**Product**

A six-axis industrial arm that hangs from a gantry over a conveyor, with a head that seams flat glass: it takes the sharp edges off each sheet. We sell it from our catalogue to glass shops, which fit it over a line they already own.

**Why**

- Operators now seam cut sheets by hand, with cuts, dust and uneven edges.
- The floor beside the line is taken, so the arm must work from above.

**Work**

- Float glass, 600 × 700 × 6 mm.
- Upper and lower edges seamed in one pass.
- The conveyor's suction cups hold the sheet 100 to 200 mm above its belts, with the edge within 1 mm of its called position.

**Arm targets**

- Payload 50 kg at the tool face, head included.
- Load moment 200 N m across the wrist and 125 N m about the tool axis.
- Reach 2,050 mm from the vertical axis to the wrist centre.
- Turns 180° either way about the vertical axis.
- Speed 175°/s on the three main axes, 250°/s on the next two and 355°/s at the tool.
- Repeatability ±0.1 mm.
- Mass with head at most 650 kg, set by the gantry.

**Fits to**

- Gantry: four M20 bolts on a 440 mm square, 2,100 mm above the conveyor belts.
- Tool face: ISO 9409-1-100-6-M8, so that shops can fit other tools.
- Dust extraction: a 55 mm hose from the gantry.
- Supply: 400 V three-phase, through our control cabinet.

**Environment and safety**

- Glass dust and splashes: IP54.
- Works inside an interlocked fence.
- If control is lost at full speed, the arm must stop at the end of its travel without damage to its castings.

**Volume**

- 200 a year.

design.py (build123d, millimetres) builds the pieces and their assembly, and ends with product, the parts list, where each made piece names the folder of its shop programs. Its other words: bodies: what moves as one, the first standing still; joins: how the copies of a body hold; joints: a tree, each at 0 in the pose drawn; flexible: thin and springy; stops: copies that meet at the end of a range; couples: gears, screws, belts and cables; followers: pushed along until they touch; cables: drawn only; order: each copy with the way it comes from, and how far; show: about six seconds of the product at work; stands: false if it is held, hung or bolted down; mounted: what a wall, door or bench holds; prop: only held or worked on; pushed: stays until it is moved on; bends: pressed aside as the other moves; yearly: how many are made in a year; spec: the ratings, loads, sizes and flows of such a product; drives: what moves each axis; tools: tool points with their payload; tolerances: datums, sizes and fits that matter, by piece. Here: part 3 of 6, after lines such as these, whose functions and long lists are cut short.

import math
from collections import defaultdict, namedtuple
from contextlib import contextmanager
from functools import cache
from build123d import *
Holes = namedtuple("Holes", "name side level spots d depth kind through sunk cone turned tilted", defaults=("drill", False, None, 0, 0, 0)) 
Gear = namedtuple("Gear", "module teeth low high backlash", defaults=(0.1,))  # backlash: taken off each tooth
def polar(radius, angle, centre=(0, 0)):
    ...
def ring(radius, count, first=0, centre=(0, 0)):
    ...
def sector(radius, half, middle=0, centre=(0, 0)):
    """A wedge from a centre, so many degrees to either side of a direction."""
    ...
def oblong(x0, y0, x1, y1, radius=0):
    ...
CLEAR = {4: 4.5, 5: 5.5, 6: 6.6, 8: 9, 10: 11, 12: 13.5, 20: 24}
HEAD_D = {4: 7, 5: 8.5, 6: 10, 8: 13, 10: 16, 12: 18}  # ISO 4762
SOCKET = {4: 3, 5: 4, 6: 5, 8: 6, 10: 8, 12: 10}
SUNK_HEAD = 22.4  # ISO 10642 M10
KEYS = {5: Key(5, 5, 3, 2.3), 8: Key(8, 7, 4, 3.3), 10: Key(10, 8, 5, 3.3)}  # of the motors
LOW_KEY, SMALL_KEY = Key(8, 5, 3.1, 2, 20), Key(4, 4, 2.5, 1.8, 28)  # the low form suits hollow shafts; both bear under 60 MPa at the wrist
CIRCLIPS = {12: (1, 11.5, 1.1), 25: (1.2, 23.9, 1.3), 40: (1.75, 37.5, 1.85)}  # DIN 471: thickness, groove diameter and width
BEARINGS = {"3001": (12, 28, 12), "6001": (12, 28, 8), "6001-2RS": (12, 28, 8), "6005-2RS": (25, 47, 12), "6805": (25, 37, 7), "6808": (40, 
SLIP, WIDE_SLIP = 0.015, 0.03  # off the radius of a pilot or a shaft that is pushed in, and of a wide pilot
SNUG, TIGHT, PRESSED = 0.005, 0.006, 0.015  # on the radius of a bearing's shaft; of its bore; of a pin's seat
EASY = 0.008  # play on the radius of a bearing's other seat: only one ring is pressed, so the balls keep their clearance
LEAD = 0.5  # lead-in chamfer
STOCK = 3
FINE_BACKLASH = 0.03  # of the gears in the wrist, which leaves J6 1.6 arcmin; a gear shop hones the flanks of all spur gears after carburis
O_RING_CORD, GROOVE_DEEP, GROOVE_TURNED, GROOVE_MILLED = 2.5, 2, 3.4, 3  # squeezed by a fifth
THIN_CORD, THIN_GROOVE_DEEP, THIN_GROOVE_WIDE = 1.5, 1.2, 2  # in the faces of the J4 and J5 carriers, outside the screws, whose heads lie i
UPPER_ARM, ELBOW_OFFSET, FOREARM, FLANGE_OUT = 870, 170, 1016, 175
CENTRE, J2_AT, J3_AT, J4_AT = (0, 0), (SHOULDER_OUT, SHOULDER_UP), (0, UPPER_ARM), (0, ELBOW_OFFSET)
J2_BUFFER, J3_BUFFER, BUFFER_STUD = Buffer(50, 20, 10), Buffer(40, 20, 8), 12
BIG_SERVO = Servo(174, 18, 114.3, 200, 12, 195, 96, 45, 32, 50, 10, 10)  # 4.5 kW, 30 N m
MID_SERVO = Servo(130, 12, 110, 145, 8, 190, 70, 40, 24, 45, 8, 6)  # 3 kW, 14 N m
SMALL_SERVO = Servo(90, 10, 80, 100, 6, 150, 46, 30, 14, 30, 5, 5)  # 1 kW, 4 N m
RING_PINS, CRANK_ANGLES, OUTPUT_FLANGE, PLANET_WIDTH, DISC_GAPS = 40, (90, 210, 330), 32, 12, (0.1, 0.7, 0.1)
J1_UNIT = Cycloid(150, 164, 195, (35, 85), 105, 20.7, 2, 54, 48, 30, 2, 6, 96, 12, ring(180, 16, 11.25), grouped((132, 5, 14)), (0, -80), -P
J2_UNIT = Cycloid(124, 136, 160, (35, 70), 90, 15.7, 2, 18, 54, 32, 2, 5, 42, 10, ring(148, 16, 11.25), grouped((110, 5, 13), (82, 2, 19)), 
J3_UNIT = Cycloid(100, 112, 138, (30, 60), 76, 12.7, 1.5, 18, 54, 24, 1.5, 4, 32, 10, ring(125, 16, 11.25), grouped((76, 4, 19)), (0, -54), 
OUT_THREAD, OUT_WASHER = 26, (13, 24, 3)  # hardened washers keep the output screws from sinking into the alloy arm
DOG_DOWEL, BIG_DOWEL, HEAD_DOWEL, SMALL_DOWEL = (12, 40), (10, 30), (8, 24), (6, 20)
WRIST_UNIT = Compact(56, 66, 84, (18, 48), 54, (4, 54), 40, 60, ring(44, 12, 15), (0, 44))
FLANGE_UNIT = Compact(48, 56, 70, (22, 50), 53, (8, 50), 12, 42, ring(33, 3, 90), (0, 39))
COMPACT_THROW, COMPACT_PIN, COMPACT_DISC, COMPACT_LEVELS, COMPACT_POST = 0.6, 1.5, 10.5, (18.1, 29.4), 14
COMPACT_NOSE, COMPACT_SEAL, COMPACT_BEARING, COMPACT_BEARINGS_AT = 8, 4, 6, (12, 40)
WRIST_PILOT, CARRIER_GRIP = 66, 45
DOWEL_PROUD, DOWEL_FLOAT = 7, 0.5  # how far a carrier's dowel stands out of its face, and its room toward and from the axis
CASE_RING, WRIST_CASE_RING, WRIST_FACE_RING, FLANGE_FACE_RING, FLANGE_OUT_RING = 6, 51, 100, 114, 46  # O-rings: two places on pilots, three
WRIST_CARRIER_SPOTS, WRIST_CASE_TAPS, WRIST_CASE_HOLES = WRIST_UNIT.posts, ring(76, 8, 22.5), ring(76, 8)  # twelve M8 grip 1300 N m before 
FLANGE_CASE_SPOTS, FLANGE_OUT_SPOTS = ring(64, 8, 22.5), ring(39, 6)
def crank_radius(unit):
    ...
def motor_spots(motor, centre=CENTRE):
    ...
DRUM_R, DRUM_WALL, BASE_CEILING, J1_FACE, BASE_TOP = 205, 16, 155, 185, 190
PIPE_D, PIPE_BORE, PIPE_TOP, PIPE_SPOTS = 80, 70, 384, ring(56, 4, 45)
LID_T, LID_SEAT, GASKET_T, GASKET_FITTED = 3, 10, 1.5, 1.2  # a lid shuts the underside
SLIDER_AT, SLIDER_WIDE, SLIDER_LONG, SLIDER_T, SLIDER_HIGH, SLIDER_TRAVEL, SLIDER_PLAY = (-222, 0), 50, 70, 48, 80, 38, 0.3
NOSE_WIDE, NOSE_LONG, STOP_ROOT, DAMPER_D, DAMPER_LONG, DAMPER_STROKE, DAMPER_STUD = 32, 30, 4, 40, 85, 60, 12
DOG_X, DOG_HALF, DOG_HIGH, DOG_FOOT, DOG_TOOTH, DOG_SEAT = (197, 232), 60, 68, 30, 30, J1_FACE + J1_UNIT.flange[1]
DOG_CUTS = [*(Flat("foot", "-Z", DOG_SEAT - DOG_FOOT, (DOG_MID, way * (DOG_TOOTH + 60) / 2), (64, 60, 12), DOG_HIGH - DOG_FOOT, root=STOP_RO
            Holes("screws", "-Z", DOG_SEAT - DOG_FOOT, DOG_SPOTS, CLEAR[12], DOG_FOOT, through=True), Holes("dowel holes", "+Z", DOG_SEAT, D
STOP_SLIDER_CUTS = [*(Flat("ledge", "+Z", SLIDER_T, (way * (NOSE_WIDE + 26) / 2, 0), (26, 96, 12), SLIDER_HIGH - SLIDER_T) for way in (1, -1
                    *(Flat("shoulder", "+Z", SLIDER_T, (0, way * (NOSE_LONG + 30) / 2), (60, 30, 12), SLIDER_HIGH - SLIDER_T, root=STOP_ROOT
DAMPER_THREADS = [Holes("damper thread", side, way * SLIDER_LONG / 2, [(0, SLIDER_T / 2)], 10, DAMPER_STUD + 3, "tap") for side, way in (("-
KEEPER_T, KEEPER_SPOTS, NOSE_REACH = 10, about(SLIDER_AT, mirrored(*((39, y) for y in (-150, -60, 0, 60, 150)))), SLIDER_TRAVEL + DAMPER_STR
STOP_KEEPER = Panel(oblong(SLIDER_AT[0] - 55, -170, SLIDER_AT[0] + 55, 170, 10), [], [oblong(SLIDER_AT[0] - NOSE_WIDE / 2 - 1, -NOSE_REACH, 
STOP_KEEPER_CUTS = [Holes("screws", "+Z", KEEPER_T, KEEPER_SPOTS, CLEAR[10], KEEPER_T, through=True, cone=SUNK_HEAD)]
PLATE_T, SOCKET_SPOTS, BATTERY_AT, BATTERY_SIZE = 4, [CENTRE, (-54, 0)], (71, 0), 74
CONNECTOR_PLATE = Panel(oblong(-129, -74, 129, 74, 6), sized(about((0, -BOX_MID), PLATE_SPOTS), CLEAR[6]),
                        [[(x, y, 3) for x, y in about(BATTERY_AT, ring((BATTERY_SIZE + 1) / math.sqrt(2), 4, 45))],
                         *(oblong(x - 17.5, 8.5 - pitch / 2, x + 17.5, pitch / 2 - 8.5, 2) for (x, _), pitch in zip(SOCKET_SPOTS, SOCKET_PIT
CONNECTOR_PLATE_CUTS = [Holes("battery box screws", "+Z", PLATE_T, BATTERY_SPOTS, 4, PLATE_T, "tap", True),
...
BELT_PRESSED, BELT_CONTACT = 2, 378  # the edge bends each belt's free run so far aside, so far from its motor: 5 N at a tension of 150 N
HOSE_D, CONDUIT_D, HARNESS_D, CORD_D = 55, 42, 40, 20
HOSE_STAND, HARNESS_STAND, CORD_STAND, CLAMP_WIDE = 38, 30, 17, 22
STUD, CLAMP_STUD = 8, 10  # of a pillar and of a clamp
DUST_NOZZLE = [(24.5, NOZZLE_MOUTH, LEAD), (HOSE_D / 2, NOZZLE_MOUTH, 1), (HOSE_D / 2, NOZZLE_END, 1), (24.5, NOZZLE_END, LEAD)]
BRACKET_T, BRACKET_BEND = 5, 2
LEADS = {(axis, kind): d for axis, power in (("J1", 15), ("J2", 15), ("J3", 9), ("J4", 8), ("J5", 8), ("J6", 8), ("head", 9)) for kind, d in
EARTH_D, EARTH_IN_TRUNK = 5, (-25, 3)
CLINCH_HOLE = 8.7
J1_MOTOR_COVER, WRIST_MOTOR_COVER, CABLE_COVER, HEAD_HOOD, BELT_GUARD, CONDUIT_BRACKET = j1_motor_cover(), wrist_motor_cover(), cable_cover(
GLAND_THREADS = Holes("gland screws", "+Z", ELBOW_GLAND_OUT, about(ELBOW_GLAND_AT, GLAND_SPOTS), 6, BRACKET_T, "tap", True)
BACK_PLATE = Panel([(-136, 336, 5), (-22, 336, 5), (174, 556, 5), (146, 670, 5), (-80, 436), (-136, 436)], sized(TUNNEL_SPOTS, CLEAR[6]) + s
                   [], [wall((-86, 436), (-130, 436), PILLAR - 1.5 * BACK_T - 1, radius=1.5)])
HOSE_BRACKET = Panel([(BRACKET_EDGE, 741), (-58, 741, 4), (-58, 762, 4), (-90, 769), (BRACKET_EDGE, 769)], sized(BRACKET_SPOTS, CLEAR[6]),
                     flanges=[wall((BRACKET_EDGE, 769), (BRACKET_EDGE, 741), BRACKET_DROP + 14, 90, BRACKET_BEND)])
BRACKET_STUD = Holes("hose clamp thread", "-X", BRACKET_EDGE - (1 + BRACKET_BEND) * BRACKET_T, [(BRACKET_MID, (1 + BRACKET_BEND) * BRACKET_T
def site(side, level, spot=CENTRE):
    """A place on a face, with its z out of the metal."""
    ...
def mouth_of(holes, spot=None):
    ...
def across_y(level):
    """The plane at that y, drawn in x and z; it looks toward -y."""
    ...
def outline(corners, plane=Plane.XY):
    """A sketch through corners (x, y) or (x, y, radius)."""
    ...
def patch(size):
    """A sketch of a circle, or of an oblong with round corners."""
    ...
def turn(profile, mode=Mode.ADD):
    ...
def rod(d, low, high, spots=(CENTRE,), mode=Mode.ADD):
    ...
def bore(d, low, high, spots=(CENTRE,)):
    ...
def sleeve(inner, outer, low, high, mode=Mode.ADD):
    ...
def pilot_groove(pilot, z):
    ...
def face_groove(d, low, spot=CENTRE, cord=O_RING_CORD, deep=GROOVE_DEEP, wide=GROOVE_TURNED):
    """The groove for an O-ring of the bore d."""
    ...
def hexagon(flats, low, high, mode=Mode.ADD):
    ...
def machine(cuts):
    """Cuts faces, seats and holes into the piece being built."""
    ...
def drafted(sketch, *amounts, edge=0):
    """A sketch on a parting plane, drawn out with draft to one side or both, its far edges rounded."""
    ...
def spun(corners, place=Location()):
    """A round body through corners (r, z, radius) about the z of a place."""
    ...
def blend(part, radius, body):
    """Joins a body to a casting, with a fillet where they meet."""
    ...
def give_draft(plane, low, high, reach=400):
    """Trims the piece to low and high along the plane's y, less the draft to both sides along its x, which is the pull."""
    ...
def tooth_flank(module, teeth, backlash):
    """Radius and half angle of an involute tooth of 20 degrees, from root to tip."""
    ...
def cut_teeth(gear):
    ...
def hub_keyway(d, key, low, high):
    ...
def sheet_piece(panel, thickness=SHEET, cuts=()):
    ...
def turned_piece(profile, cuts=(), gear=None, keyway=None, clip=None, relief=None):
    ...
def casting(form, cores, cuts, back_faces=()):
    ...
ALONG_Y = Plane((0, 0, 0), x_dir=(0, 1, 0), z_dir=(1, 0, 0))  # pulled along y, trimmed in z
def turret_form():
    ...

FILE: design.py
@cache
def turret_cores():
    parting, (x, y) = across_y(0), J1_MOTOR_AT
    with BuildPart() as gears:
        add(spun([(0, 200), (J1_UNIT.body - 4, 200), (J1_UNIT.body - 4, 328, 6), (138, 336, 6), (138, J1_BEARING_AT + 3, 4), (46, J1_BEARING_AT + 3), (46, 400), (0, 400)]))
        add(spun([(0, END_SCREW_WELL_FLOOR), (END_SCREW_WELL_R, END_SCREW_WELL_FLOOR, 3), (END_SCREW_WELL_R, 330), (53, 330), (53, 400), (0, 400)], Pos(*J1_MOTOR_AT)))
        add(drafted(outline(oblong(x - 86, 312, x + 86, J1_BEARING_AT + 2, 10), parting), 112 - y, 26 - TUNNEL_MOUTH, edge=4))
        give_draft(ALONG_Y, 215, DECK + 7)
    with BuildPart() as shoulder:
        add(spun([(0, -60), (J2_UNIT.body - 5, -60), (J2_UNIT.body - 3, 0), (J2_UNIT.body - 4, 42, 10), (75, 42, 10), (55, 62, 10), (53, 125), (0, 125)], site("-Y", 0, J2_AT)))
    with BuildPart() as tunnel:
        add(drafted(outline(oblong(TUNNEL_X[0] - 9, DECK + 10, TUNNEL_X[1] + 9, TUNNEL_TOP + 9, 6), parting), -TUNNEL_MOUTH, 12))
        add(drafted(outline(oblong(TUNNEL_X[0] + 18, 366, TUNNEL_X[1] - 15, TUNNEL_TOP - 5, 16), across_y(TUNNEL_MOUTH - 1)), TUNNEL_MOUTH - TUNNEL_END - 40))
        add(drafted(outline(oblong(TUNNEL_X[0] + 22, 326, TUNNEL_X[1] - 22, 400, 16), across_y(166)), 166 - TUNNEL_END - 30))
    return [gears.part, shoulder.part, tunnel.part]


def make_turret():
    return casting(turret_form(), turret_cores(), TURRET_JIG_CUTS + TURRET_CUTS + TURRET_GAUGES + [SHOULDER_STUD])


def arm_half(plan, side, outer, inner):
    """The +x half of a body that has a plan (x, z) and a side (y, z), with its outer and inner edges rounded."""
    with BuildPart() as half:
        extrude(plan, -300)
        add(drafted(outline(side, Plane.YZ), 160), mode=Mode.INTERSECT)
        for way, radius in ((1, outer), (-1, inner)):
            flat = half.faces().filter_by(lambda face: way * face.normal_at().Y > 0.5)
            rim = [e for e in flat.edges() if e.center().X > 0.01 and sum(e in face.edges() for face in flat) == 1]
            fillet(rim, radius)
    return half.part


def symmetric(corners):
    return outline(corners + [(-x, *rest) for x, *rest in corners[::-1] if x], across_y(0))


def elbow_stop():
    """The +x half of the lug that the elbow's buffers meet; its flank points at J3."""
    with BuildPart() as lug:
        add(drafted(outline(oblong(ELBOW_FACE + 3, 686, 180, 729, 8), Plane.YZ), 60))
        extrude(outline(sector(220, ARM_STOP_HALF, -90, J3_AT), Plane.XZ), 200, both=True, mode=Mode.INTERSECT)
        fillet(lug.faces().sort_by(lambda face: face.normal_at().X)[-1].edges(), 1.5)
    return lug.part


@cache
def upper_arm_form():
    top, tip_z = ARM_FACE + 5, UPPER_ARM + END_R
    beam = symmetric([(0, BEAM_ROOT - 2), (BEAM_HALF, BEAM_ROOT, 18), (BEAM_HALF, 645, 120), (END_R, 750, 120), (END_R, tip_z, END_R - 1)])
    belly = [(96, 60), (top, 60), (top, 1020), (160, 1020), (160, 650, 200), (122, 500, 300), (96, 260, 300)]
    hub = symmetric([(HUB_R, -HUB_R, HUB_R - 1), (HUB_R, 25, 150), (60, 370, 30)])
    spine = symmetric([(88, -HUB_R + 2, 125), (144, -46, 12), (SPINE_HALF, 24, 24), (SPINE_HALF, 150, 10)])
    ramp = [(100, -200), (SPINE_FACE + 6, -200), (SPINE_FACE + 6, RAMP_FOOT + 4, 20), (ARM_FACE - 4, BEAM_ROOT - 4, 20), (ARM_FACE - 4, 200), (100, 200)]
    with BuildPart() as part:
        add(arm_half(beam, belly, 7, 14))
        blend(part, 8, arm_half(hub, [(HUB_INNER - 6, -200), (HUB_FACE + 6, -200), (HUB_FACE + 6, 120, 100), (160, 400), (118, 400), (HUB_INNER - 6, 165, 100)], 6, 6))
        add(arm_half(spine, ramp, 4, 2))
        blend(part, 3, elbow_stop())
        add(drafted(outline(oblong(GLAND_FACE - 4, ARM_EXIT - 36, 126, ARM_EXIT + 36, 5), Plane.YZ), GLAND_FLANGE[0] / 2 + 4, edge=2))  # pad of the conduit's gland
        mirror(about=Plane.YZ)
        blend(part, 8, drafted(outline(oblong(104, 258, 138, 304, 8), Plane.YZ), J2_LUG_FACE, edge=3))  # zero mark lug
        for face in (site("+X", J2_PAD_FACE, J2_PAD_AT), mouth_of(ARM_BUFFER_STUD)):  # J2's stop pads
            add(spun([(0, 0), (J2_BUFFER.d / 2 + 1, 0, 1), (J2_BUFFER.d / 2 + 4, -abs(face.position.X)), (0, -abs(face.position.X))], face))
    return part.part


@cache
def upper_arm_cores():
    inside, floor = ARM_FACE + 1 - ARM_WALL, HUB_FACE + 3
    rooms = [([(floor + 2, BEAM_ROOT + 14, 12), (inside, BEAM_ROOT + 14, 12), (inside, 738, 12), (174, 738, 12), (174, 648, 200), (136, 498, 200), (floor + 2, 270, 200)], BEAM_HALF - ARM_WALL),
             (oblong(floor, -70, 206, 30, 10), 30), (oblong(floor - 1, -125, 204, -14, 10), 64), (oblong(floor - 2, -88, 202, -32, 10), 102),
             ([(floor + 1, 0, 10), (SPINE_ROOF, 0, 10), (SPINE_ROOF, RAMP_FOOT + 4, 20), (194, 130, 20), (194, 160, 10), (floor + 1, 160, 10)], 27),
             (oblong(76, ARM_EXIT - GLAND_WAY / 2, 180, ARM_EXIT + GLAND_WAY / 2, 10), GLAND_WAY / 2), (oblong(END_FLOOR + 4, 766, 258, 850, 10), 90)]
    with BuildPart() as core:
        extrude(site("+Y", END_FLOOR, J3_AT) * patch(168), 70)
        extrude(site("+Y", END_FLOOR, ARM_STUD.spots[0]) * patch(HAND_HOLE), 70)
        give_draft(Plane.XY, END_FLOOR + 2, 262)
        for side, half in rooms:
            add(drafted(outline(side, Plane.YZ), half, -half, edge=7))
    return [core.part]


def make_upper_arm():
    return casting(upper_arm_form(), upper_arm_cores(), ARM_TOOLING + [ARM_BUFFER_STUD, ARM_STUD] + ARM_CUTS + ARM_JIG_CUTS)


@cache
def elbow_form():
    parting, near = across_y(ELBOW_PARTING), ELBOW_PARTING - ELBOW_SIDE
    rear, front = MOTOR_WALL - 7, GEARBOX_FRONT + 7
    gearbox = [(rear, 78, 20), (130, 22, 24), (front, 22, 20), (front, GEARBOX_TOP + 4, 20), (rear, GEARBOX_TOP + 4, 20)]
    web = [(-60, -120, 10), (-200, -78, 130), (-256, 80, 12), (25, 250, 30), (100, 268, 10), (100, 0, 10)]
    lug = [(*polar(STOP_BACK, STOP_MID + way * (STOP_HALF - 90), polar(STOP_R + out, STOP_MID + way * STOP_HALF)), 3) for way, out in ((-1, -21), (-1, 27), (1, 27), (1, -21))]
    with BuildPart() as part:
        add(drafted(outline(gearbox, parting), ELBOW_PARTING - ELBOW_BACK, edge=10))
        add(drafted(outline(gearbox, parting), near, edge=4))
        blend(part, 8, drafted(outline(web, parting), ELBOW_PARTING - WEB_INNER, near, edge=3))
        blend(part, 3, spun([(0, ELBOW_PARTING - ELBOW_FACE - STOCK), (ELBOW_R - 0.4, ELBOW_PARTING - ELBOW_FACE - STOCK), (ELBOW_R, 0), (ELBOW_R - 1, 34, 14), (104, 50, 14),
                  (98, ELBOW_PARTING - J3_MOTOR_FACE + STOCK, 5), (0, ELBOW_PARTING - J3_MOTOR_FACE + STOCK)], site("-Y", ELBOW_PARTING)))
        blend(part, 8, drafted(outline([(rear + 3, 250, 8), (180, 250, 8), (116, FIN_TOP, 8), (rear + 3, FIN_TOP, 8)], parting), 40, near + 1, edge=4))  # equipment fin
        blend(part, 2, drafted(outline(lug, parting), ELBOW_PARTING - STOP_TOP, edge=1))  # buffer lug
        add(drafted(outline(slot(*WEB_RIB), parting), ELBOW_PARTING - RIB_TOP, edge=1.5))
        blend(part, 3, drafted(outline(oblong(120, 150, 180, 215, 10), parting), near - 4, edge=3))  # name plate pad
        add(drafted(outline([(-150, -72, 6), (-196, -44, 70), (-234, 62, 6), (-152, 104, 6), (-168, 10, 150)], across_y(ELBOW_SIDE + 1)), 6, edge=3), mode=Mode.SUBTRACT)
    return part.part


@cache
def elbow_cores():
    room = [(-104, 98, 24), (56, 98, 24), (84, 160, 24), (84, 266, 24), (-104, 266, 24)]
    with BuildPart() as gears:
        add(drafted(outline(room, Plane.YZ.offset(132)), 36, -35, edge=6))
        add(drafted(outline([(98, 90, 10), (140, 44, 10), (165, 44, 10), (165, 130, 10), (98, 130, 10)], across_y(-10)), 92, -88, edge=6))  # sump
        add(spun([(0, 100), (ADAPTER_PILOT / 2 - 8, 100), (ADAPTER_PILOT / 2 - 4, 150), (ADAPTER_PILOT / 2 - 4, 215), (0, 215)], site("+X", 0, J4_AT)))
        add(drafted(outline(oblong(GEARBOX_FRONT + 1.5, 92, 245, 248, 8), across_y(ELBOW_PARTING)), 190, -10))
    with BuildPart() as planets:
        add(spun([(0, -50), (J3_UNIT.body - 5, -50), (J3_UNIT.body - 3, 0), (J3_UNIT.body - 4, 31, 6), (53, 31, 6), (51, 120), (0, 120)], site("-Y", ELBOW_PARTING)))
    return [gears.part, planets.part]


def make_elbow_housing():
    return casting(elbow_form(), elbow_cores(), ELBOW_CUTS + ELBOW_JIG_CUTS)


ALONG_Z = Plane((0, 0, 0), x_dir=(0, 0, 1), z_dir=(0, 1, 0))  # pulled along z, trimmed in x
ON_X = site("+X", 0)


def cast_disc(radius, low, high):
    """A round collar on the x axis, with draft on its faces."""
    with BuildPart() as part:
        extrude(Plane.YZ.offset(low - 1) * patch(2 * radius), high - low + 2)
        give_draft(ALONG_Z, low, high)
    return part.part


@cache
def forearm_form():
    with BuildPart() as part:
        add(spun([(0, 300), (69, 300), (69, COLLAR_FRONT + 12), (66, COLLAR_FRONT + 30, 100), (62, 640, 2000), (56, 830), (56, WRIST_JOINT - 5), (0, WRIST_JOINT - 5)], ON_X))
        add(cast_disc(WRIST_UNIT.rim, FOREARM_REAR - 5, COLLAR_FRONT + 4))
        blend(part, 8, cast_disc(JOINT_R, WRIST_JOINT - JOINT_T - 4, WRIST_JOINT + 5))
        for side, x in [("+Y", x) for x in HOSE_BOSSES] + [("+Z", x) for x in CORD_BOSSES]:
            blend(part, 8, spun([(0, 50), (22, 50), (12, BOSS_FACE + 2), (0, BOSS_FACE + 3)], site(side, 0, (x, 0))))
    return part.part


@cache
def forearm_cores():
    rear, front = FOREARM_BULKHEAD - STOCK, FOREARM_BULKHEAD + FOREARM_BULKHEAD_T
    bulkhead = [(60, rear - 2, 3), (NOSE_WAY_R, rear, 3), (NOSE_WAY_R, front, 3), (60, front + 4, 8)]
    with BuildPart() as core:
        add(spun([(0, 190), (60, 190), *bulkhead, (60, COLLAR_FRONT, 50), (66 - TUBE_WALL, COLLAR_FRONT + 30, 100), (62 - TUBE_WALL, 640, 2000), (56 - TUBE_WALL, 825, 15), (38, 842, 10), (38, 930), (0, 930)], ON_X))
        give_draft(ALONG_Z, 195, 925)
    return [core.part]


def make_forearm():
    return casting(forearm_form(), forearm_cores(), FOREARM_CUTS + FOREARM_JIG_CUTS, FOREARM_BACK_FACES)


ACROSS_WRIST = Plane((0, 0, 0), x_dir=(0, 0, 1), z_dir=(-1, 0, 0))  # pulled along z, trimmed in y


@cache
def wrist_housing_form():
    with BuildPart() as part:
        extrude(Plane.XZ * patch(2 * KNUCKLE_R), 60, both=True)
        give_draft(ACROSS_WRIST, -KNUCKLE_HALF - 4, KNUCKLE_NEAR + 4)
        blend(part, 3, spun([(0, WRIST_FACE + 5), (54, WRIST_FACE + 5), (NECK_R, WRIST_FACE + 26, 20), (NECK_R, 0), (0, 0)], ON_X))
        blend(part, 5, cast_disc(JOINT_R, WRIST_FACE - 5, WRIST_FACE + 14))
    return part.part


@cache
def wrist_housing_cores():
    with BuildPart() as core:
        add(spun([(0, WRIST_FACE - 50), (30, WRIST_FACE - 50), (30, WRIST_FACE + 38), (33.5, WRIST_FACE + 44), (33.5, 34, 24), (0, 34)], ON_X))
        extrude(Plane.XZ * patch(58), 90)
        give_draft(ALONG_Z, WRIST_FACE - 45, 100)
        give_draft(ACROSS_WRIST, -85, 85)
    return [core.part]


def make_wrist_housing():
    return casting(wrist_housing_form(), wrist_housing_cores(), WRIST_CUTS + WRIST_JIG_CUTS, [WRIST_BACK_FACE])


def fork_leg(corners, low, high):
    with BuildPart() as part:
        extrude(symmetric(corners), 120, both=True)
        give_draft(Plane.XY, low, high)
    return part.part


@cache
def wrist_fork_form():
    with BuildPart() as part:
        rod(2 * FLANGE_UNIT.rim + 2, 40, 130)
        extrude(outline([(0, 53.5, 18), (84, FORK_FACE + 2), (0, FORK_FACE + 4.5), (-84, FORK_FACE + 2)], Plane.XZ), 90, both=True, mode=Mode.INTERSECT)  # clears the neck at 125 degrees
        add(fork_leg([(FAR_LEG_R, -FAR_LEG_R, FAR_LEG_R - 1), (FAR_LEG_R, 22, 90), (46, 100, 20), (1, 108)], FAR_FACE - 5, -LEG_INNER))
        add(fork_leg([(NEAR_LEG_R, -NEAR_LEG_R, NEAR_LEG_R - 1), (NEAR_LEG_R, NEAR_LEG_LONG + NEAR_LEG_R, NEAR_LEG_R - 1)], LEG_INNER + KNUCKLE_SEAL_WIDE, NEAR_FACE + 4))
    return part.part


@cache
def wrist_fork_cores():
    with BuildPart() as core:
        add(spun([(0, -125), (16, -125), (16, 28), (60, 32), (60, 95), (0, 95)], site("-Y", 0)))
        add(drafted(outline(oblong(GEAR_FLOOR + STOCK, -16, 124, 100, 8), Plane.YZ), 24, -24, edge=5))
        give_draft(Plane.XY, -90, 120)
    return [core.part]


def make_wrist_fork():
    return casting(wrist_fork_form(), wrist_fork_cores(), FORK_CUTS + FORK_JIG_CUTS)

# ================================================================ sheet and plate
def make_base_lid():
    return sheet_piece(BASE_LID, LID_T)


def make_base_gasket():
    return sheet_piece(BASE_GASKET, GASKET_T)


def make_connector_gasket():
    return sheet_piece(CONNECTOR_GASKET, GASKET_T)


def make_stop_keeper():
    return sheet_piece(STOP_KEEPER, KEEPER_T, STOP_KEEPER_CUTS)


def make_connector_plate():
    return sheet_piece(CONNECTOR_PLATE, PLATE_T, CONNECTOR_PLATE_CUTS)


def make_j1_motor_cover():
    return sheet_piece(J1_MOTOR_COVER)


def make_cable_back_plate():
    return sheet_piece(BACK_PLATE, BACK_T, BACK_PLATE_CUTS)


def make_cable_cover():
    return sheet_piece(CABLE_COVER)


def make_cable_cover_strip():
    return sheet_piece(CABLE_COVER_STRIP)


def make_hub_cover():
    return sheet_piece(HUB_COVER)


def make_arm_root_cover():
    return sheet_piece(ROOT_COVER, LID_T)


def make_arm_end_cover():
    return sheet_piece(END_COVER, LID_T)


def make_hose_bracket():
    return sheet_piece(HOSE_BRACKET, BRACKET_T, [BRACKET_STUD])


def make_conduit_bracket():
    return sheet_piece(CONDUIT_BRACKET, BRACKET_T, [GLAND_THREADS])


def make_wrist_motor_cover():
    return sheet_piece(WRIST_MOTOR_COVER)


def make_wrist_side_cover():
    return sheet_piece(SIDE_COVER, SIDE_T, SIDE_COVER_CUTS)


def make_head_frame():
    return sheet_piece(HEAD_FRAME, FRAME_T, HEAD_FRAME_CUTS)


def make_head_hood():
    return sheet_piece(HEAD_HOOD, HOOD_T)


def make_window_panel():
    return sheet_piece(WINDOW_PANEL, PANEL_T)


def make_belt_guard():
    return sheet_piece(BELT_GUARD)


def make_dust_skirt():
    return sheet_piece(DUST_SKIRT, SKIRT_T)


# ================================================================ milled and printed pieces
def make_stop_dog():
    with BuildPart() as part:
        extrude(outline(oblong(DOG_X[0], -DOG_HALF, DOG_X[1], DOG_HALF), Plane.XY.offset(DOG_SEAT)), -DOG_HIGH)
        machine(DOG_CUTS)
    return part.part


def make_stop_slider():
    with BuildPart() as part:
        extrude(outline(oblong(-SLIDER_WIDE / 2, -SLIDER_LONG / 2, SLIDER_WIDE / 2, SLIDER_LONG / 2)), SLIDER_HIGH)
        machine(STOP_SLIDER_CUTS + DAMPER_THREADS)
    return part.part


def belt_loop(grown, swing=0):
    """The line round a belt's pulleys and roller, so far outside them, with its bend at the glass; swing: of the tensioner, toward slack."""
    wheels = [(CENTRE, PULLEY_R + grown), ((BELT_CENTRES, 0), PULLEY_R + grown), (polar(TENSION_ARM, TENSION_ANGLE + swing, TENSION_PIVOT), ROLLER_R + grown)]
    leaves = [math.degrees(math.atan2(b[1] - a[1], b[0] - a[0]) - math.acos((ra - rb) / math.dist(a, b))) for (a, ra), (b, rb) in zip(wheels, wheels[1:] + wheels)]
    wraps = [(leaves[2], leaves[0] + 0.3), (leaves[0] - 1.5, leaves[1]), (leaves[1], leaves[2])]
    with BuildLine() as loop:
        drive, idler, roller = [Edge.make_three_point_arc(*(polar(r, start + (end - start) % 360 * k / 2, at) for k in range(3))) for (at, r), (start, end) in zip(wheels, wraps)]
        add([drive, idler, roller])
        Polyline(drive @ 1, (BELT_CONTACT, BELT_PRESSED - 0.1 - PULLEY_R - grown), idler @ 0)
        Line(idler @ 1, roller @ 0)
        Line(roller @ 1, drive @ 0)
    return loop.wire()


def dust_cup(belt):
    edge = outline(CUP_EDGE)
    hollow, slit = Face(edge.outer_wire().offset_2d(-CUP_WALL)), BELT_LINE[belt] * Face(belt_loop(BELT_T + 3, -TENSION_SWING), [belt_loop(-3, TENSION_SWING / 2)])
    with BuildPart() as part:
        extrude(edge, CUP_DEEP)
        extrude(hollow, CUP_DEEP - CUP_WALL, dir=(0, 0, 1), mode=Mode.SUBTRACT)
        rod(17, 0, CUP_DEEP, CUP_SPOTS[belt])
        extrude(slit, PULLEY_WIDE + 4, dir=(0, 0, 1), mode=Mode.SUBTRACT)
        fillet(part.edges(Select.LAST).filter_by(Axis.Z), 0.7)
        extrude(outline(oblong(*GLASS_SLIT, 4)), CUP_DEEP, mode=Mode.SUBTRACT)
        machine([Holes("screws", "+Z", CUP_DEEP, CUP_SPOTS[belt], CUP_SLEEVE[1] + 0.4, CUP_DEEP, through=True, sunk=(CUP_SLEEVE[2] + 1, CUP_DEEP - CUP_FOOT))])
        if belt == "front":
            extrude(Pos(*CUP_MOUTH, HOSE_STAND) * Rot(0, 0, -NOZZLE_LEAN) * site("-Y", 1) * patch(CUP_PORT), CUP_WALL + 2, mode=Mode.SUBTRACT)
        else:
            mirror(about=Plane.XY, mode=Mode.REPLACE)
    return part.part


def make_front_dust_cup():
    return dust_cup("front")


def make_rear_dust_cup():
    return dust_cup("rear")


# ================================================================ turned pieces and gears
def input_gear(axis):
    return turned_piece(input_gear_blank(axis), gear=INPUT_GEARS[axis][1], keyway=input_keyway(axis), relief=input_relief(axis))


def make_cable_pipe():
    return turned_piece(CABLE_PIPE, CABLE_PIPE_CUTS)


def make_j1_centre_gear():
    return turned_piece(CENTRE_GEAR_BLANK, CENTRE_GEAR_CUTS, CENTRE_GEAR)


def make_j1_pinion():
    return turned_piece(J1_PINION_BLANK, gear=J1_PINION, keyway=J1_KEYWAY)


def make_j2_input_gear():
    return input_gear("J2")


def make_j3_input_gear():
    return input_gear("J3")


def make_j4_pinion():
    return input_gear("J4")


def make_j5_pinion():
    return input_gear("J5")


def make_j6_pinion():
    return input_gear("J6")


def make_j4_adapter():
    return turned_piece(J4_ADAPTER, J4_ADAPTER_CUTS)


def make_j4_drive_tube():
    return turned_piece(J4_WHEEL_BLANK, J4_WHEEL_CUTS, WHEELS["J4"], clip=(WRIST_UNIT.bore, J4_CLIP))


def make_j5_wheel():
    return turned_piece(J5_WHEEL_BLANK, gear=WHEELS["J5"], keyway=J5_KEYWAY)


def make_j6_wheel():
    return turned_piece(J6_WHEEL_BLANK, J6_WHEEL_CUTS, WHEELS["J6"])


def make_j5_drive_tube():
    return turned_piece(J5_TUBE_PROFILE, J5_TUBE_CUTS)


def make_j5_rear_end():
    return turned_piece(J5_REAR_END, J5_REAR_CUTS, clip=(BIG_MITRE.bore, J5_CLIP))


def make_j5_front_end():
    return turned_piece(J5_FRONT_END, J5_FRONT_CUTS)


def make_j6_drive_shaft():
    return turned_piece(J6_SHAFT_PROFILE, J6_SHAFT_CUTS)


def make_neck_cartridge():
    return turned_piece(NECK_CARTRIDGE)


def make_neck_sleeve():
    return turned_piece(NECK_SLEEVE)


def make_cross_sleeve():
    return turned_piece(CROSS_SLEEVE)


def make_cross_cartridge():
    return turned_piece(CROSS_CARTRIDGE, CROSS_CARTRIDGE_CUTS)


def make_cross_shaft():
    return turned_piece(CROSS_SHAFT, CROSS_SHAFT_CUTS, TRANSFER_GEAR)


def make_idler_gear():
    return turned_piece(IDLER_BLANK, gear=TRANSFER_GEAR)


def make_idler_pin():
    return turned_piece(IDLER_PIN, clip=(12, IDLER_CLIP))


def make_j5_input_shaft():
    return turned_piece(J5_INPUT, J5_INPUT_CUTS, clip=(WRIST_UNIT.bore, J5_INPUT_CLIP))


def make_j6_input_shaft():
    return turned_piece(J6_INPUT, J6_INPUT_CUTS, clip=(12, J6_INPUT_CLIP))


def make_j5_cap():
    return turned_piece(J5_CAP, J5_CAP_CUTS)


def make_tool_flange():
    return turned_piece(TOOL_FLANGE, [*TOOL_FLANGE_CUTS, TOOL_GAUGE])


def make_head_adapter():
    return turned_piece(HEAD_ADAPTER, HEAD_ADAPTER_CUTS + HEAD_ADAPTER_JIG_CUTS)


def make_drive_pulley():
    return turned_piece(DRIVE_PULLEY, keyway=PULLEY_KEYWAY)


def make_idler_pulley():
    return turned_piece(IDLER_PULLEY)


def make_idler_axle():
    return turned_piece(IDLER_AXLE, IDLER_AXLE_CUTS, clip=(12, PULLEY_WIDE + 3))


def make_dust_nozzle():
    return turned_piece(DUST_NOZZLE)


# ================================================================ bought: servomotors; z = 0 is the flange's face, the shaft points to +z
PILOT_HIGH, PLUG_DEEP, PLUG_LONG = 7, 8, 24


def motor_socket(motor, kind):
    """The mouth of a socket: at the back of a small motor, beside the encoder of a large one."""
    back = -motor.length
    if motor is SMALL_SERVO:
        return site("-Z", back - 12, (0, 34)) if kind == "power" else site("-Z", back - motor.cap - 10)
    half = terminal_box(motor) / 2
    return site("+X", 20, (motor.cap_d / 2 + 1 + half, back - half)) if kind == "power" else site("+X", motor.cap_d / 2 + 10, (0, back - motor.cap / 2))


def motor_room(motor):
    return round(0.39 * motor.square)


def plug_thread(motor, kind):
    return 12 if kind == "encoder" else {BIG_SERVO: 40, MID_SERVO: 23, SMALL_SERVO: 16}[motor]


def terminal_box(motor):
    return plug_thread(motor, "power") + 6


def add_socket(mouth, thread, length):
    extrude(mouth * patch(thread + 4), -length)
    extrude(mouth * patch(thread), -PLUG_DEEP - 1, mode=Mode.SUBTRACT)


def octagon(flats, diagonal):
    a, b = flats / 2, diagonal / math.sqrt(2) - flats / 2
    return [(x, y, 3) for x, y in ((a, -b), (a, b), (b, a), (-b, a), (-a, b), (-a, -b), (-b, -a), (b, -a))]


def make_servo_case(motor):
    half, back = motor.square / 2, -motor.length
    with BuildPart() as part:
        extrude(outline(oblong(-half, -half, half, half, half / 7)), -motor.flange)
        extrude(outline(octagon(motor.square - 2, motor.circle - HEAD_D[motor.screw] - 6)), back)
        turn([(0, 0), (motor.pilot / 2 - SLIP, 0), (motor.pilot / 2 - SLIP, PILOT_HIGH, LEAD), (0, PILOT_HIGH)])
        pilot_groove(motor.pilot, PILOT_HIGH / 2)
        bore(2 * motor_room(motor), back + 8, -motor.flange - 6)
        bore(motor.shaft + 6.06, back, PILOT_HIGH)
        bore(CLEAR[motor.screw], -motor.flange, 0, motor_spots(motor))
        if motor is not SMALL_SERVO:
            extrude(outline(oblong(-20, motor.cap_d / 2 + 1, 10, motor.cap_d / 2 + 1 + terminal_box(motor), 3), Plane.XY.offset(back)), -terminal_box(motor))
        add_socket(motor_socket(motor, "power"), plug_thread(motor, "power"), 12)
    return part.part


def make_servo_stator(motor):
    room, low, high = motor_room(motor), 50 - motor.length, -motor.flange - 8
    with BuildPart() as part:
        sleeve(0.62 * room, room, low + 14, high - 14)
        sleeve(0.68 * room, 0.92 * room, low, high)  # end windings
    return part.part


def make_servo_rotor(motor):
    key, length = KEYS[motor.key], motor.reach - SHOULDER - 4
    with BuildPart() as part:
        turn([(0, -motor.length - 8), (motor.shaft / 2 + 3, -motor.length - 8), (motor.shaft / 2 + 3, SHOULDER), (motor.shaft / 2, SHOULDER), (motor.shaft / 2, motor.reach, LEAD), (0, motor.reach)])
        rod(1.24 * motor_room(motor) - 1.5, 64 - motor.length, -motor.flange - 22)  # magnets
        rod(1.6 * motor_room(motor), 40.3 - motor.length, 45 - motor.length)  # brake disc
        rod(0.6 * motor.cap_d, -motor.length - 10, -motor.length - 8)  # code disc
        extrude(site("+X", motor.shaft / 2 - key.in_shaft, (0, SHOULDER + 2 + length / 2)) * patch((key.width, length, key.width / 2 - 0.01)), key.height)
        bore(motor.end_screw, motor.reach - 2.6 * motor.end_screw, motor.reach)
    return part.part


def make_servo_brake(motor):
    with BuildPart() as part:
        sleeve(motor.shaft / 2 + 5, motor_room(motor), 8 - motor.length, 40 - motor.length)
    return part.part


def make_servo_encoder_cap(motor):
    back = -motor.length
    with BuildPart() as part:
        extrude(outline(octagon(motor.cap_d, motor.cap_d), Plane.XY.offset(back)), -motor.cap)
        fillet(part.faces().sort_by(Axis.Z)[0].edges(), 2.5)
        bore(motor.cap_d - 6, back - motor.cap + 3, back)
        add_socket(motor_socket(motor, "encoder"), plug_thread(motor, "encoder"), 11)
    return part.part


def make_servo_encoder_board(motor):
    with BuildPart() as part:
        rod(motor.cap_d - 6, -motor.length - 13.6, -motor.length - 12)
        extrude(outline(oblong(-7, -7, 7, 7), Plane.XY.offset(-motor.length - 13.6)), -2)
    return part.part


def make_plug(d):
    r = d / 2
    return turned_piece([(0, -PLUG_DEEP), (r, -PLUG_DEEP, LEAD), (r, 0), (r + 2, 0), (r + 2, 12, 1), (r, 12), (r, PLUG_LONG, 1), (0, PLUG_LONG)])


# ================================================================ bought: cycloidal reducers
def disc_level(unit, k):
    """Where the first disc, the second disc and the carrier's rear flange begin."""
    return OUTPUT_FLANGE + k * unit.disc + sum(DISC_GAPS[:k + 1])


def main_bearing_levels(unit):
    return OUTPUT_FLANGE - 11, disc_level(unit, 2)


def planet(unit):
    return Gear(unit.module, unit.planet, unit.length + 2, unit.length + 2 + PLANET_WIDTH)


def carrier_rings(unit):
    """The O-rings, a bore and a place each, that keep the grease from the screws of the output face."""
    if unit is J1_UNIT:
        return [(240, CENTRE)]
    return [(unit.bore + 4, CENTRE), *((unit.journal + 4, spot) for spot in ring(crank_radius(unit), 3, CRANK_ANGLES[0]))]


def make_cycloid_case(unit):
    low, high = unit.flange
    with BuildPart() as part:
        turn([(unit.carrier + 0.5, 12), (unit.body - WIDE_SLIP, 12, 1), (unit.body - WIDE_SLIP, low), (unit.rim, low, 1), (unit.rim, high, 1), (unit.body - WIDE_SLIP, high),
              (unit.body - WIDE_SLIP, unit.length - 2, 1), (unit.carrier + 0.5, unit.length - 2)])
        sleeve(unit.carrier, unit.carrier + 7, 12, 19, Mode.SUBTRACT)
        for z in main_bearing_levels(unit):
            sleeve(unit.carrier, unit.carrier + 7, z, z + 11, Mode.SUBTRACT)
        rod(2 * unit.pin, disc_level(unit, 0), disc_level(unit, 2) - 0.1, ring(unit.carrier, RING_PINS, unit.clock))
        bore(CLEAR[unit.case_screw], low, high, unit.case_spots)
        pilot_groove(2 * unit.body, high + CASE_RING)
    return part.part

def make_cycloid_carrier(unit):
    with BuildPart() as part:
        turn([(0, 0), (unit.carrier - WIDE_SLIP, 0, 1), (unit.carrier - WIDE_SLIP, OUTPUT_FLANGE), (0, OUTPUT_FLANGE)])
        rod(unit.journal + 12, OUTPUT_FLANGE, disc_level(unit, 2), ring(crank_radius(unit) + 6, 3, 30))  # posts
        rod(2 * unit.carrier, disc_level(unit, 2), unit.length)
        for z in main_bearing_levels(unit):
            sleeve(unit.carrier - 5.03, unit.carrier + 1, z - 0.03, z + 11.03, Mode.SUBTRACT)
        bore(unit.bore, 0, unit.length)
        bore(unit.journal + 0.06, 0, unit.length, ring(crank_radius(unit), 3, CRANK_ANGLES[0]))
        bore(12, 0, OUT_THREAD, unit.out_spots)
        bore(BIG_DOWEL[0], 0, BIG_DOWEL[1] - DOWEL_PROUD, [unit.dowel])
        if unit is J1_UNIT:
            bore(BEARINGS["6819"][1] - 2 * TIGHT, SUN_BEARING_AT, unit.length)
            bore(BEARINGS["6819"][1] - 8, SUN_BEARING_AT - 1, unit.length)
        for d, spot in carrier_rings(unit):
            face_groove(d, 0, spot)
    return part.part


def make_main_bearing(inner, outer, width):
    third = (outer - inner) / 3
    with BuildPart() as part:
        sleeve(inner, outer, 0, width)
        for z in (0, width - 1.5):
            sleeve(inner + third, outer - third, z, z + 1.5, Mode.SUBTRACT)
    return part.part


def make_cycloid_bearing(unit):
    return make_main_bearing(unit.carrier - 5, unit.carrier + 7, 11)


def make_cycloid_crank(unit):
    gear = planet(unit)
    with BuildPart() as part:
        rod(2 * tip(gear), gear.low, gear.high)
        cut_teeth(gear)
        sleeve(0.42 * tip(gear), 0.58 * tip(gear), gear.high - 1.5, gear.high, Mode.SUBTRACT)
        rod(unit.journal, 6, gear.low)
        rod(unit.journal, gear.high, gear.high + 1.5)  # circlip
        rod(unit.journal - 6, gear.high, gear.high + 5)
        for k, way in enumerate((1, -1)):
            rod(unit.journal + 14, disc_level(unit, k), disc_level(unit, k) + unit.disc, [(way * unit.throw, 0)])
        rod(unit.journal + 16, disc_level(unit, 0) + unit.disc + 0.05, disc_level(unit, 1) - 0.05)  # collar between the discs
    return part.part


def lobed_outline(circle, pins, throw, pin):
    """A disc's edge: the path of a ring pin's centre, less the pin's radius and the play."""
    def at(t):
        ring_turn, crank_turn = Vector(polar(1, t)), Vector(polar(1, pins * t))
        return circle * ring_turn - throw * crank_turn - (pin + 0.2) * (circle * ring_turn - pins * throw * crank_turn).normalized()
    return Face(Wire([Edge.make_spline([at(360 * (k + i / 8) / (pins - 1)) for i in range(9)]) for k in range(pins - 1)]))


def make_cycloid_disc(unit):
    with BuildPart() as part:
        extrude(lobed_outline(unit.carrier, RING_PINS, unit.throw, unit.pin), unit.disc, dir=(0, 0, 1))
        bore(unit.bore + 8, 0, unit.disc)
        bore(unit.journal + 14.06, 0, unit.disc, ring(crank_radius(unit), 3, CRANK_ANGLES[0]))
        bore(unit.journal + 13 + 2 * unit.throw, 0, unit.disc, ring(crank_radius(unit) + 6, 3, 30))
    return part.part


SUN_FLANGE = (CENTRE_GEAR.low - J1_FACE - 14, CENTRE_GEAR.low - J1_FACE)


def make_sun_sleeve():
    gear, (low, high) = Gear(J1_UNIT.module, J1_UNIT.sun, J1_UNIT.length + 1, J1_UNIT.length + 16), SUN_FLANGE
    nose, shoulder = BEARINGS["6819"][0] / 2, J1_UNIT.length + END_FLOAT
    with BuildPart() as part:
        turn([(43, SUN_BEARING_AT - 4), (nose, SUN_BEARING_AT - 4, 1), (nose, shoulder), (50, shoulder), (50, gear.low), (tip(gear), gear.low), (tip(gear), gear.high), (50, gear.high), (50, low),
              (82, low), (82, high), (SUN_SPIGOT_R - EASY, high), (SUN_SPIGOT_R - EASY, high + SUN_SPIGOT, LEAD), (43, high + SUN_SPIGOT)])
        cut_teeth(gear)
        bore(8, low, high, SUN_SPOTS)
    return part.part


def make_compact_case(unit):
    (low, high), r, (front, rear) = unit.flange, unit.carrier, COMPACT_BEARINGS_AT
    with BuildPart() as part:
        turn([(r + 5, COMPACT_NOSE), (unit.body - WIDE_SLIP, COMPACT_NOSE, LEAD), (unit.body - WIDE_SLIP, low), (unit.rim, low, LEAD), (unit.rim, high, LEAD), (unit.body - WIDE_SLIP, high), (unit.body - WIDE_SLIP, unit.length, LEAD),
              (r + 0.5, unit.length), (r + 0.5, rear + COMPACT_BEARING), (r + 5, rear + COMPACT_BEARING), (r + 5, rear), (r + 4, rear), (r + 4, front + COMPACT_BEARING), (r + 5, front + COMPACT_BEARING)])
        rod(2 * COMPACT_PIN, COMPACT_LEVELS[0], COMPACT_LEVELS[1] + COMPACT_DISC, ring(r + 4, unit.pins))
        if unit is WRIST_UNIT:
            bore(6, low, high, WRIST_CASE_TAPS)
            bore(CLEAR[6], low, high, WRIST_CASE_HOLES)
            pilot_groove(2 * unit.body, WRIST_CASE_RING)
        else:
            bore(CLEAR[5], low, high, FLANGE_CASE_SPOTS)
            face_groove(FLANGE_FACE_RING, high - GROOVE_DEEP)
    return part.part


def make_compact_carrier(unit):
    r, inner, (front, rear) = unit.carrier - SLIP, unit.bore / 2 + 8.03, COMPACT_BEARINGS_AT
    with BuildPart() as part:
        turn([(inner, 0), (r, 0, LEAD), (r, unit.length - 1), (inner, unit.length - 1)])
        sleeve(unit.carrier - 3.03, unit.body, front - 0.03, rear + COMPACT_BEARING + 0.03, Mode.SUBTRACT)
        sleeve(inner - 1, unit.body, front + COMPACT_BEARING, rear, Mode.SUBTRACT)
        rod(COMPACT_POST, front + COMPACT_BEARING, rear, unit.posts)
        bore(SMALL_DOWEL[0], 0, SMALL_DOWEL[1] - DOWEL_PROUD, [unit.dowel])
        if unit is WRIST_UNIT:
            turn([(inner, -4), (WRIST_PILOT / 2 - SLIP, -4, LEAD), (WRIST_PILOT / 2 - SLIP, 0), (inner, 0)])
            bore(CLEAR[8], 0, CARRIER_GRIP, WRIST_CARRIER_SPOTS)
            bore(14, CARRIER_GRIP, unit.length, WRIST_CARRIER_SPOTS)
            face_groove(WRIST_FACE_RING, 0, CENTRE, THIN_CORD, THIN_GROOVE_DEEP, THIN_GROOVE_WIDE)
        else:
            bore(6, 0, 14, FLANGE_OUT_SPOTS)
            face_groove(FLANGE_OUT_RING, 0)
    return part.part


def make_compact_bearing(unit):
    return make_main_bearing(unit.carrier - 3, unit.carrier + 5, COMPACT_BEARING)


def make_compact_seal(unit):
    return make_lip_seal(2 * unit.carrier, 2 * unit.carrier + 10, COMPACT_SEAL)


def make_compact_crank(unit):
    with BuildPart() as part:
        rod(unit.bore + 16, *unit.crank)
        for z, way in zip(COMPACT_LEVELS, (1, -1)):
            rod(unit.bore + 22, z, z + COMPACT_DISC, [(way * COMPACT_THROW, 0)])
        rod(unit.bore + 26, COMPACT_LEVELS[0] + COMPACT_DISC + 0.05, COMPACT_LEVELS[1] - 0.05)  # collar between the discs
        bore(unit.bore, *unit.crank)
        hub_keyway(unit.bore, LOW_KEY if unit is WRIST_UNIT else SMALL_KEY, *unit.crank)
    return part.part


def make_compact_disc(unit):
    with BuildPart() as part:
        extrude(lobed_outline(unit.carrier + 4, unit.pins, COMPACT_THROW, COMPACT_PIN), COMPACT_DISC, dir=(0, 0, 1))
        bore(unit.bore + 22.06, 0, COMPACT_DISC)
        bore(COMPACT_POST + 2, 0, COMPACT_DISC, unit.posts)
    return part.part


def make_mitre_gear(gear):
    """A straight mitre gear; the origin is its apex and its hub lies toward +z."""
    cone = gear.module * gear.teeth / math.sqrt(2)
    flank = [(math.tan(math.pi / 4 + math.atan(r / cone - 1)), half * math.sqrt(2)) for r, half in tooth_flank(gear.module, gear.teeth * math.sqrt(2), FINE_BACKLASH)]
    teeth = [(slope, 360 * k / gear.teeth + way * half) for k in range(gear.teeth) for way in (-1, 1) for slope, half in flank[::-way]]
    on_cone = lambda along, up: ((along + up) / math.sqrt(2), (along - up) / math.sqrt(2))
    heel, toe = on_cone(cone, -2.2 * gear.module), on_cone(cone - gear.width, -1.6 * gear.module)
    front = [(gear.bore / 2, toe[1], LEAD)] if gear is SMALL_MITRE else [(15, toe[1]), (15, MITRE_BORE_FROM), (gear.bore / 2, MITRE_BORE_FROM)]
    collar = [(gear.hub / 2, heel[1])] if gear is SMALL_MITRE else [(gear.hub / 2, MITRE_COLLAR), (MITRE_COLLAR_R, MITRE_COLLAR), (MITRE_COLLAR_R, heel[1])]
    with BuildPart() as part:
        loft([outline([polar(z * slope, angle) for slope, angle in teeth], Plane.XY.offset(z)) for z in (toe[1] / 2, gear.back + 1)], ruled=True)
        turn([(gear.bore / 2, gear.back, LEAD), (gear.hub / 2, gear.back, LEAD), *collar, heel, on_cone(cone, 2 * gear.module), on_cone(cone - gear.width, 2 * gear.module), toe, *front], Mode.INTERSECT)
        if gear is SMALL_MITRE:
            machine([pin_holes(gear.hub, MITRE_PIN)])
        else:
            hub_keyway(gear.bore, LOW_KEY, 0, gear.back)
            machine([Holes("set screw", "-X", -MITRE_COLLAR_R, [(0, MITRE_SCREW)], 5, 12, "tap", True)])
    return part.part


# ================================================================ bought: standard parts
def make_screw(d, length):
    with BuildPart() as part:
        turn([(0, -length), (d / 2, -length, 0.1 * d), (d / 2, 0), (HEAD_D[d] / 2, 0), (HEAD_D[d] / 2, d, 0.1 * d), (0, d)])
        hexagon(SOCKET[d], 0.45 * d, d, Mode.SUBTRACT)
    return part.part


def make_sunk_screw(d, length):
    with BuildPart() as part:
        turn([(0, -length), (d / 2, -length, 0.1 * d), (d / 2, (d - SUNK_HEAD) / 2), (SUNK_HEAD / 2, 0), (0, 0)])
        hexagon(0.6 * d, -0.4 * d, 0, Mode.SUBTRACT)
    return part.part


def make_cup_sleeve():
    hole, shank, flange, thick = CUP_SLEEVE
    with BuildPart() as part:
        sleeve(hole / 2, shank / 2, 0, CUP_FOOT)
        sleeve(hole / 2, flange / 2, CUP_FOOT, CUP_FOOT + thick)
    return part.part


def make_ring(inner, outer, width):
    with BuildPart() as part:
        sleeve(inner / 2, outer / 2, 0, width)
    return part.part


def race(size, play=0):
    """Where a bearing's rings part, from its lower face up; the balls of the two large ones are drawn as a band on the inner ring"""
    d, outer, width = BEARINGS[size]
    land, track = (d / 2 + share * (outer - d) / 2 + play for share in (0.32, 0.68))
    edge = width / 4 - play
    band = [(land, edge), (track, edge), (track, width - edge), (land, width - edge)] if size in ("6819", "6820") else []
    return [(land, 0), *band, (land, width)]


def make_inner_ring(size):
    d, _, width = BEARINGS[size]
    return turned_piece([(d / 2, 0, 0.3), *race(size), (d / 2, width, 0.3)])


def make_outer_ring(size):
    _, outer, width = BEARINGS[size]
    return turned_piece([(outer / 2, 0, 0.3), (outer / 2, width, 0.3), *race(size, 0.03)[::-1]])


def make_lip_seal(d, outer, width):
    r, rim = d / 2, outer / 2
    return turned_piece([(r + 1, 0), (rim, 0, 0.3), (rim, width, 0.3), (rim - 1.5, width), (rim - 1.5, 1.5), (r + 2.5, 1.5), (r + 2.5, width - 1), (r - 0.7, width - 1), (r - 0.7, width - 1.5)])


def make_o_ring(d, cord=O_RING_CORD):
    with BuildPart() as part:
        Torus((d + cord) / 2, cord / 2)
    return part.part


def make_cover_o_ring():
    path = patch(SIDE_GROOVE.size).outer_wire()
    with BuildPart() as part:
        sweep(Plane(path @ 0, z_dir=path % 0) * patch(O_RING_CORD), path)
    return part.part


def make_circlip(d):
    thickness, groove, _ = CIRCLIPS[d]
    with BuildPart() as part:
        sleeve(groove / 2, groove / 2 + 1 + d / 12, 0, thickness)
        extrude(outline(oblong(0, -1, d, 1)), thickness, mode=Mode.SUBTRACT)
    return part.part


def make_key(key):
    with BuildPart() as part:
        extrude(patch((key.width, key.length, key.width / 2 - 0.01)), key.height)
    return part.part


def make_pin(d, length):
    return turned_piece([(0, 0), (d / 2, 0, 0.3), (d / 2, length, 0.3), (0, length)])


def make_set_screw(d, length):
    with BuildPart() as part:
        turn([(0, -length), (d / 2, -length, 0.6), (d / 2, 0), (0, 0)])
        hexagon(d / 2, -2.5, 0, Mode.SUBTRACT)
    return part.part


def make_nut(d, flats, height):
    with BuildPart() as part:
        hexagon(flats, 0, height)
        bore(d, 0, height)
    return part.part


def make_lock_nut_m5():
    with BuildPart() as part:
        hexagon(8, 0, 4.7)
        turn([(0, 4.7), (3.75, 4.7), (3.2, 6.2), (0, 6.2)])
        bore(5, 0, 6.2)
    return part.part


def make_clinch_nut():
    return turned_piece([(3, -0.9), (CLINCH_HOLE / 2, -0.9), (CLINCH_HOLE / 2, 0), (5.5, 0), (5.5, 4), (3, 4)])


def make_pillar(length):
    with BuildPart() as part:
        hexagon(10, 0, length)
        rod(6, -STUD, 0)
        bore(6, length - 14, length)
    return part.part


def make_grease_nipple():
    with BuildPart() as part:
        turn([(0, -5), (3, -5, LEAD), (3, 3), (2.2, 5.5), (3.25, 7.5), (2.2, 10), (0, 10)])
        hexagon(7, 0, 3)
    return part.part


def make_blanking_plug():
    return turned_piece([(0, -LID_T - 3), (6.5, -LID_T - 3), (7.4, -LID_T), (7, -LID_T), (7, 0), (9, 0), (9, 2, 1), (0, 2)])


def make_grommet(sheet):
    r = GROMMET_HOLE / 2
    return turned_piece([(r - 2, -sheet - 2, 1), (r - 0.5, -sheet - 2), (r + 0.6, -sheet), (r, -sheet), (r, 0), (r + 3, 0), (r + 3, 2, 1), (r - 2, 2, 1)])


def make_buffer(size):
    return turned_piece([(0, -BUFFER_STUD), (size.stud / 2, -BUFFER_STUD, LEAD), (size.stud / 2, 0), (size.d / 2, 0), (size.d / 2, size.high, 2), (0, size.high)])


def make_crash_damper():
    """A thin tube on a studded foot, which folds up under the blow."""
    r = DAMPER_D / 2
    return turned_piece([(0, -DAMPER_STUD), (5, -DAMPER_STUD, LEAD), (5, 0), (r, 0, LEAD), (r, DAMPER_LONG, 1.5), (r - 5, DAMPER_LONG), (r - 5, DAMPER_LONG - 3), (r - 3.7, DAMPER_LONG - 3), (r - 3.7, 5), (0, 5)])


def make_pipe_bush():
    r = PIPE_BORE / 2
    with BuildPart() as part:
        add(spun([(r - 2, -12, 1), (r + 0.04, -12, 0.5), (r + 0.04, 0), (r + 5, 0), (r + 5, 4, 1), (r - 2, 4, 5)]))
    return part.part


def make_clamp(d, stand, width=CLAMP_WIDE):
    """A hinged conduit clamp on an M8 stud; the conduit runs along x."""
    with BuildPart() as part:
        extrude(site("+X", 0, (0, stand)) * patch(d + 10), width / 2, both=True)
        hexagon(17, 0, stand - d / 2)
        rod(8, -CLAMP_STUD, 0)
        extrude(site("+X", 0, (0, stand)) * patch((d + 26, 12, 3)), width / 2 - 3, both=True)  # hinge and catch
        extrude(site("+X", 0, (0, stand)) * patch(d), width, both=True, mode=Mode.SUBTRACT)
    return part.part


def make_conduit_gland():
    """It grips the leads by an insert in its foot, and holds the conduit's last ribs so that they can turn; its halves are drawn as one"""
    with BuildPart() as part:
        extrude(patch(GLAND_FLANGE), GLAND_T)
        turn([(0, -GLAND_T), (GLAND_WAY / 2 - 1, -GLAND_T, LEAD), (GLAND_WAY / 2 - 1, 0), (27, 0), (27, GLAND_LONG, 2), (0, GLAND_LONG)])  # its spigot lines the hole
        turn([(0, -GLAND_T), (HARNESS_D / 2, -GLAND_T), (HARNESS_D / 2, CLAMP_WIDE), (CONDUIT_D / 2 + 0.5, CLAMP_WIDE), (CONDUIT_D / 2 + 0.5, GLAND_LONG - 3), (CONDUIT_D / 2 + 2, GLAND_LONG), (0, GLAND_LONG)], Mode.SUBTRACT)
        bore(CLEAR[6], 0, GLAND_T, GLAND_SPOTS)
    return part.part


def make_insert(d, bundle, earth=None, squeeze=0.3):
    """A soft block, a little larger than what holds it, with a hole for each lead; its slits are left out"""
    with BuildPart() as part:
        turn([(0, 0), (d / 2 + squeeze, 0, 2 * squeeze), (d / 2 + squeeze, CLAMP_WIDE), (0, CLAMP_WIDE)])
        for name, spot in bundle.items():
            bore(LEADS[name], 0, CLAMP_WIDE, [spot])
        if earth:
            bore(EARTH_D, 0, CLAMP_WIDE, [earth])
    return part.part


HEAD_PLUGS = {"power": 16, "encoder": 12}
JUNCTION_SOCKETS = {(end, kind): site(side, way * (JUNCTION_SIZE[1] / 2 + 3), (x, JUNCTION_DEEP / 2))
                    for end, side, way in (("in", "-Y", -1), ("out", "+Y", 1)) for kind, x in (("power", 12), ("encoder", -12))}


def make_junction_box():
    with BuildPart() as part:
        extrude(patch(JUNCTION_SIZE), JUNCTION_DEEP)
        bore(CLEAR[6], 0, JUNCTION_DEEP, JUNCTION_SPOTS)
        for (_, kind), mouth in JUNCTION_SOCKETS.items():
            add_socket(mouth, HEAD_PLUGS[kind], 4)
    return part.part
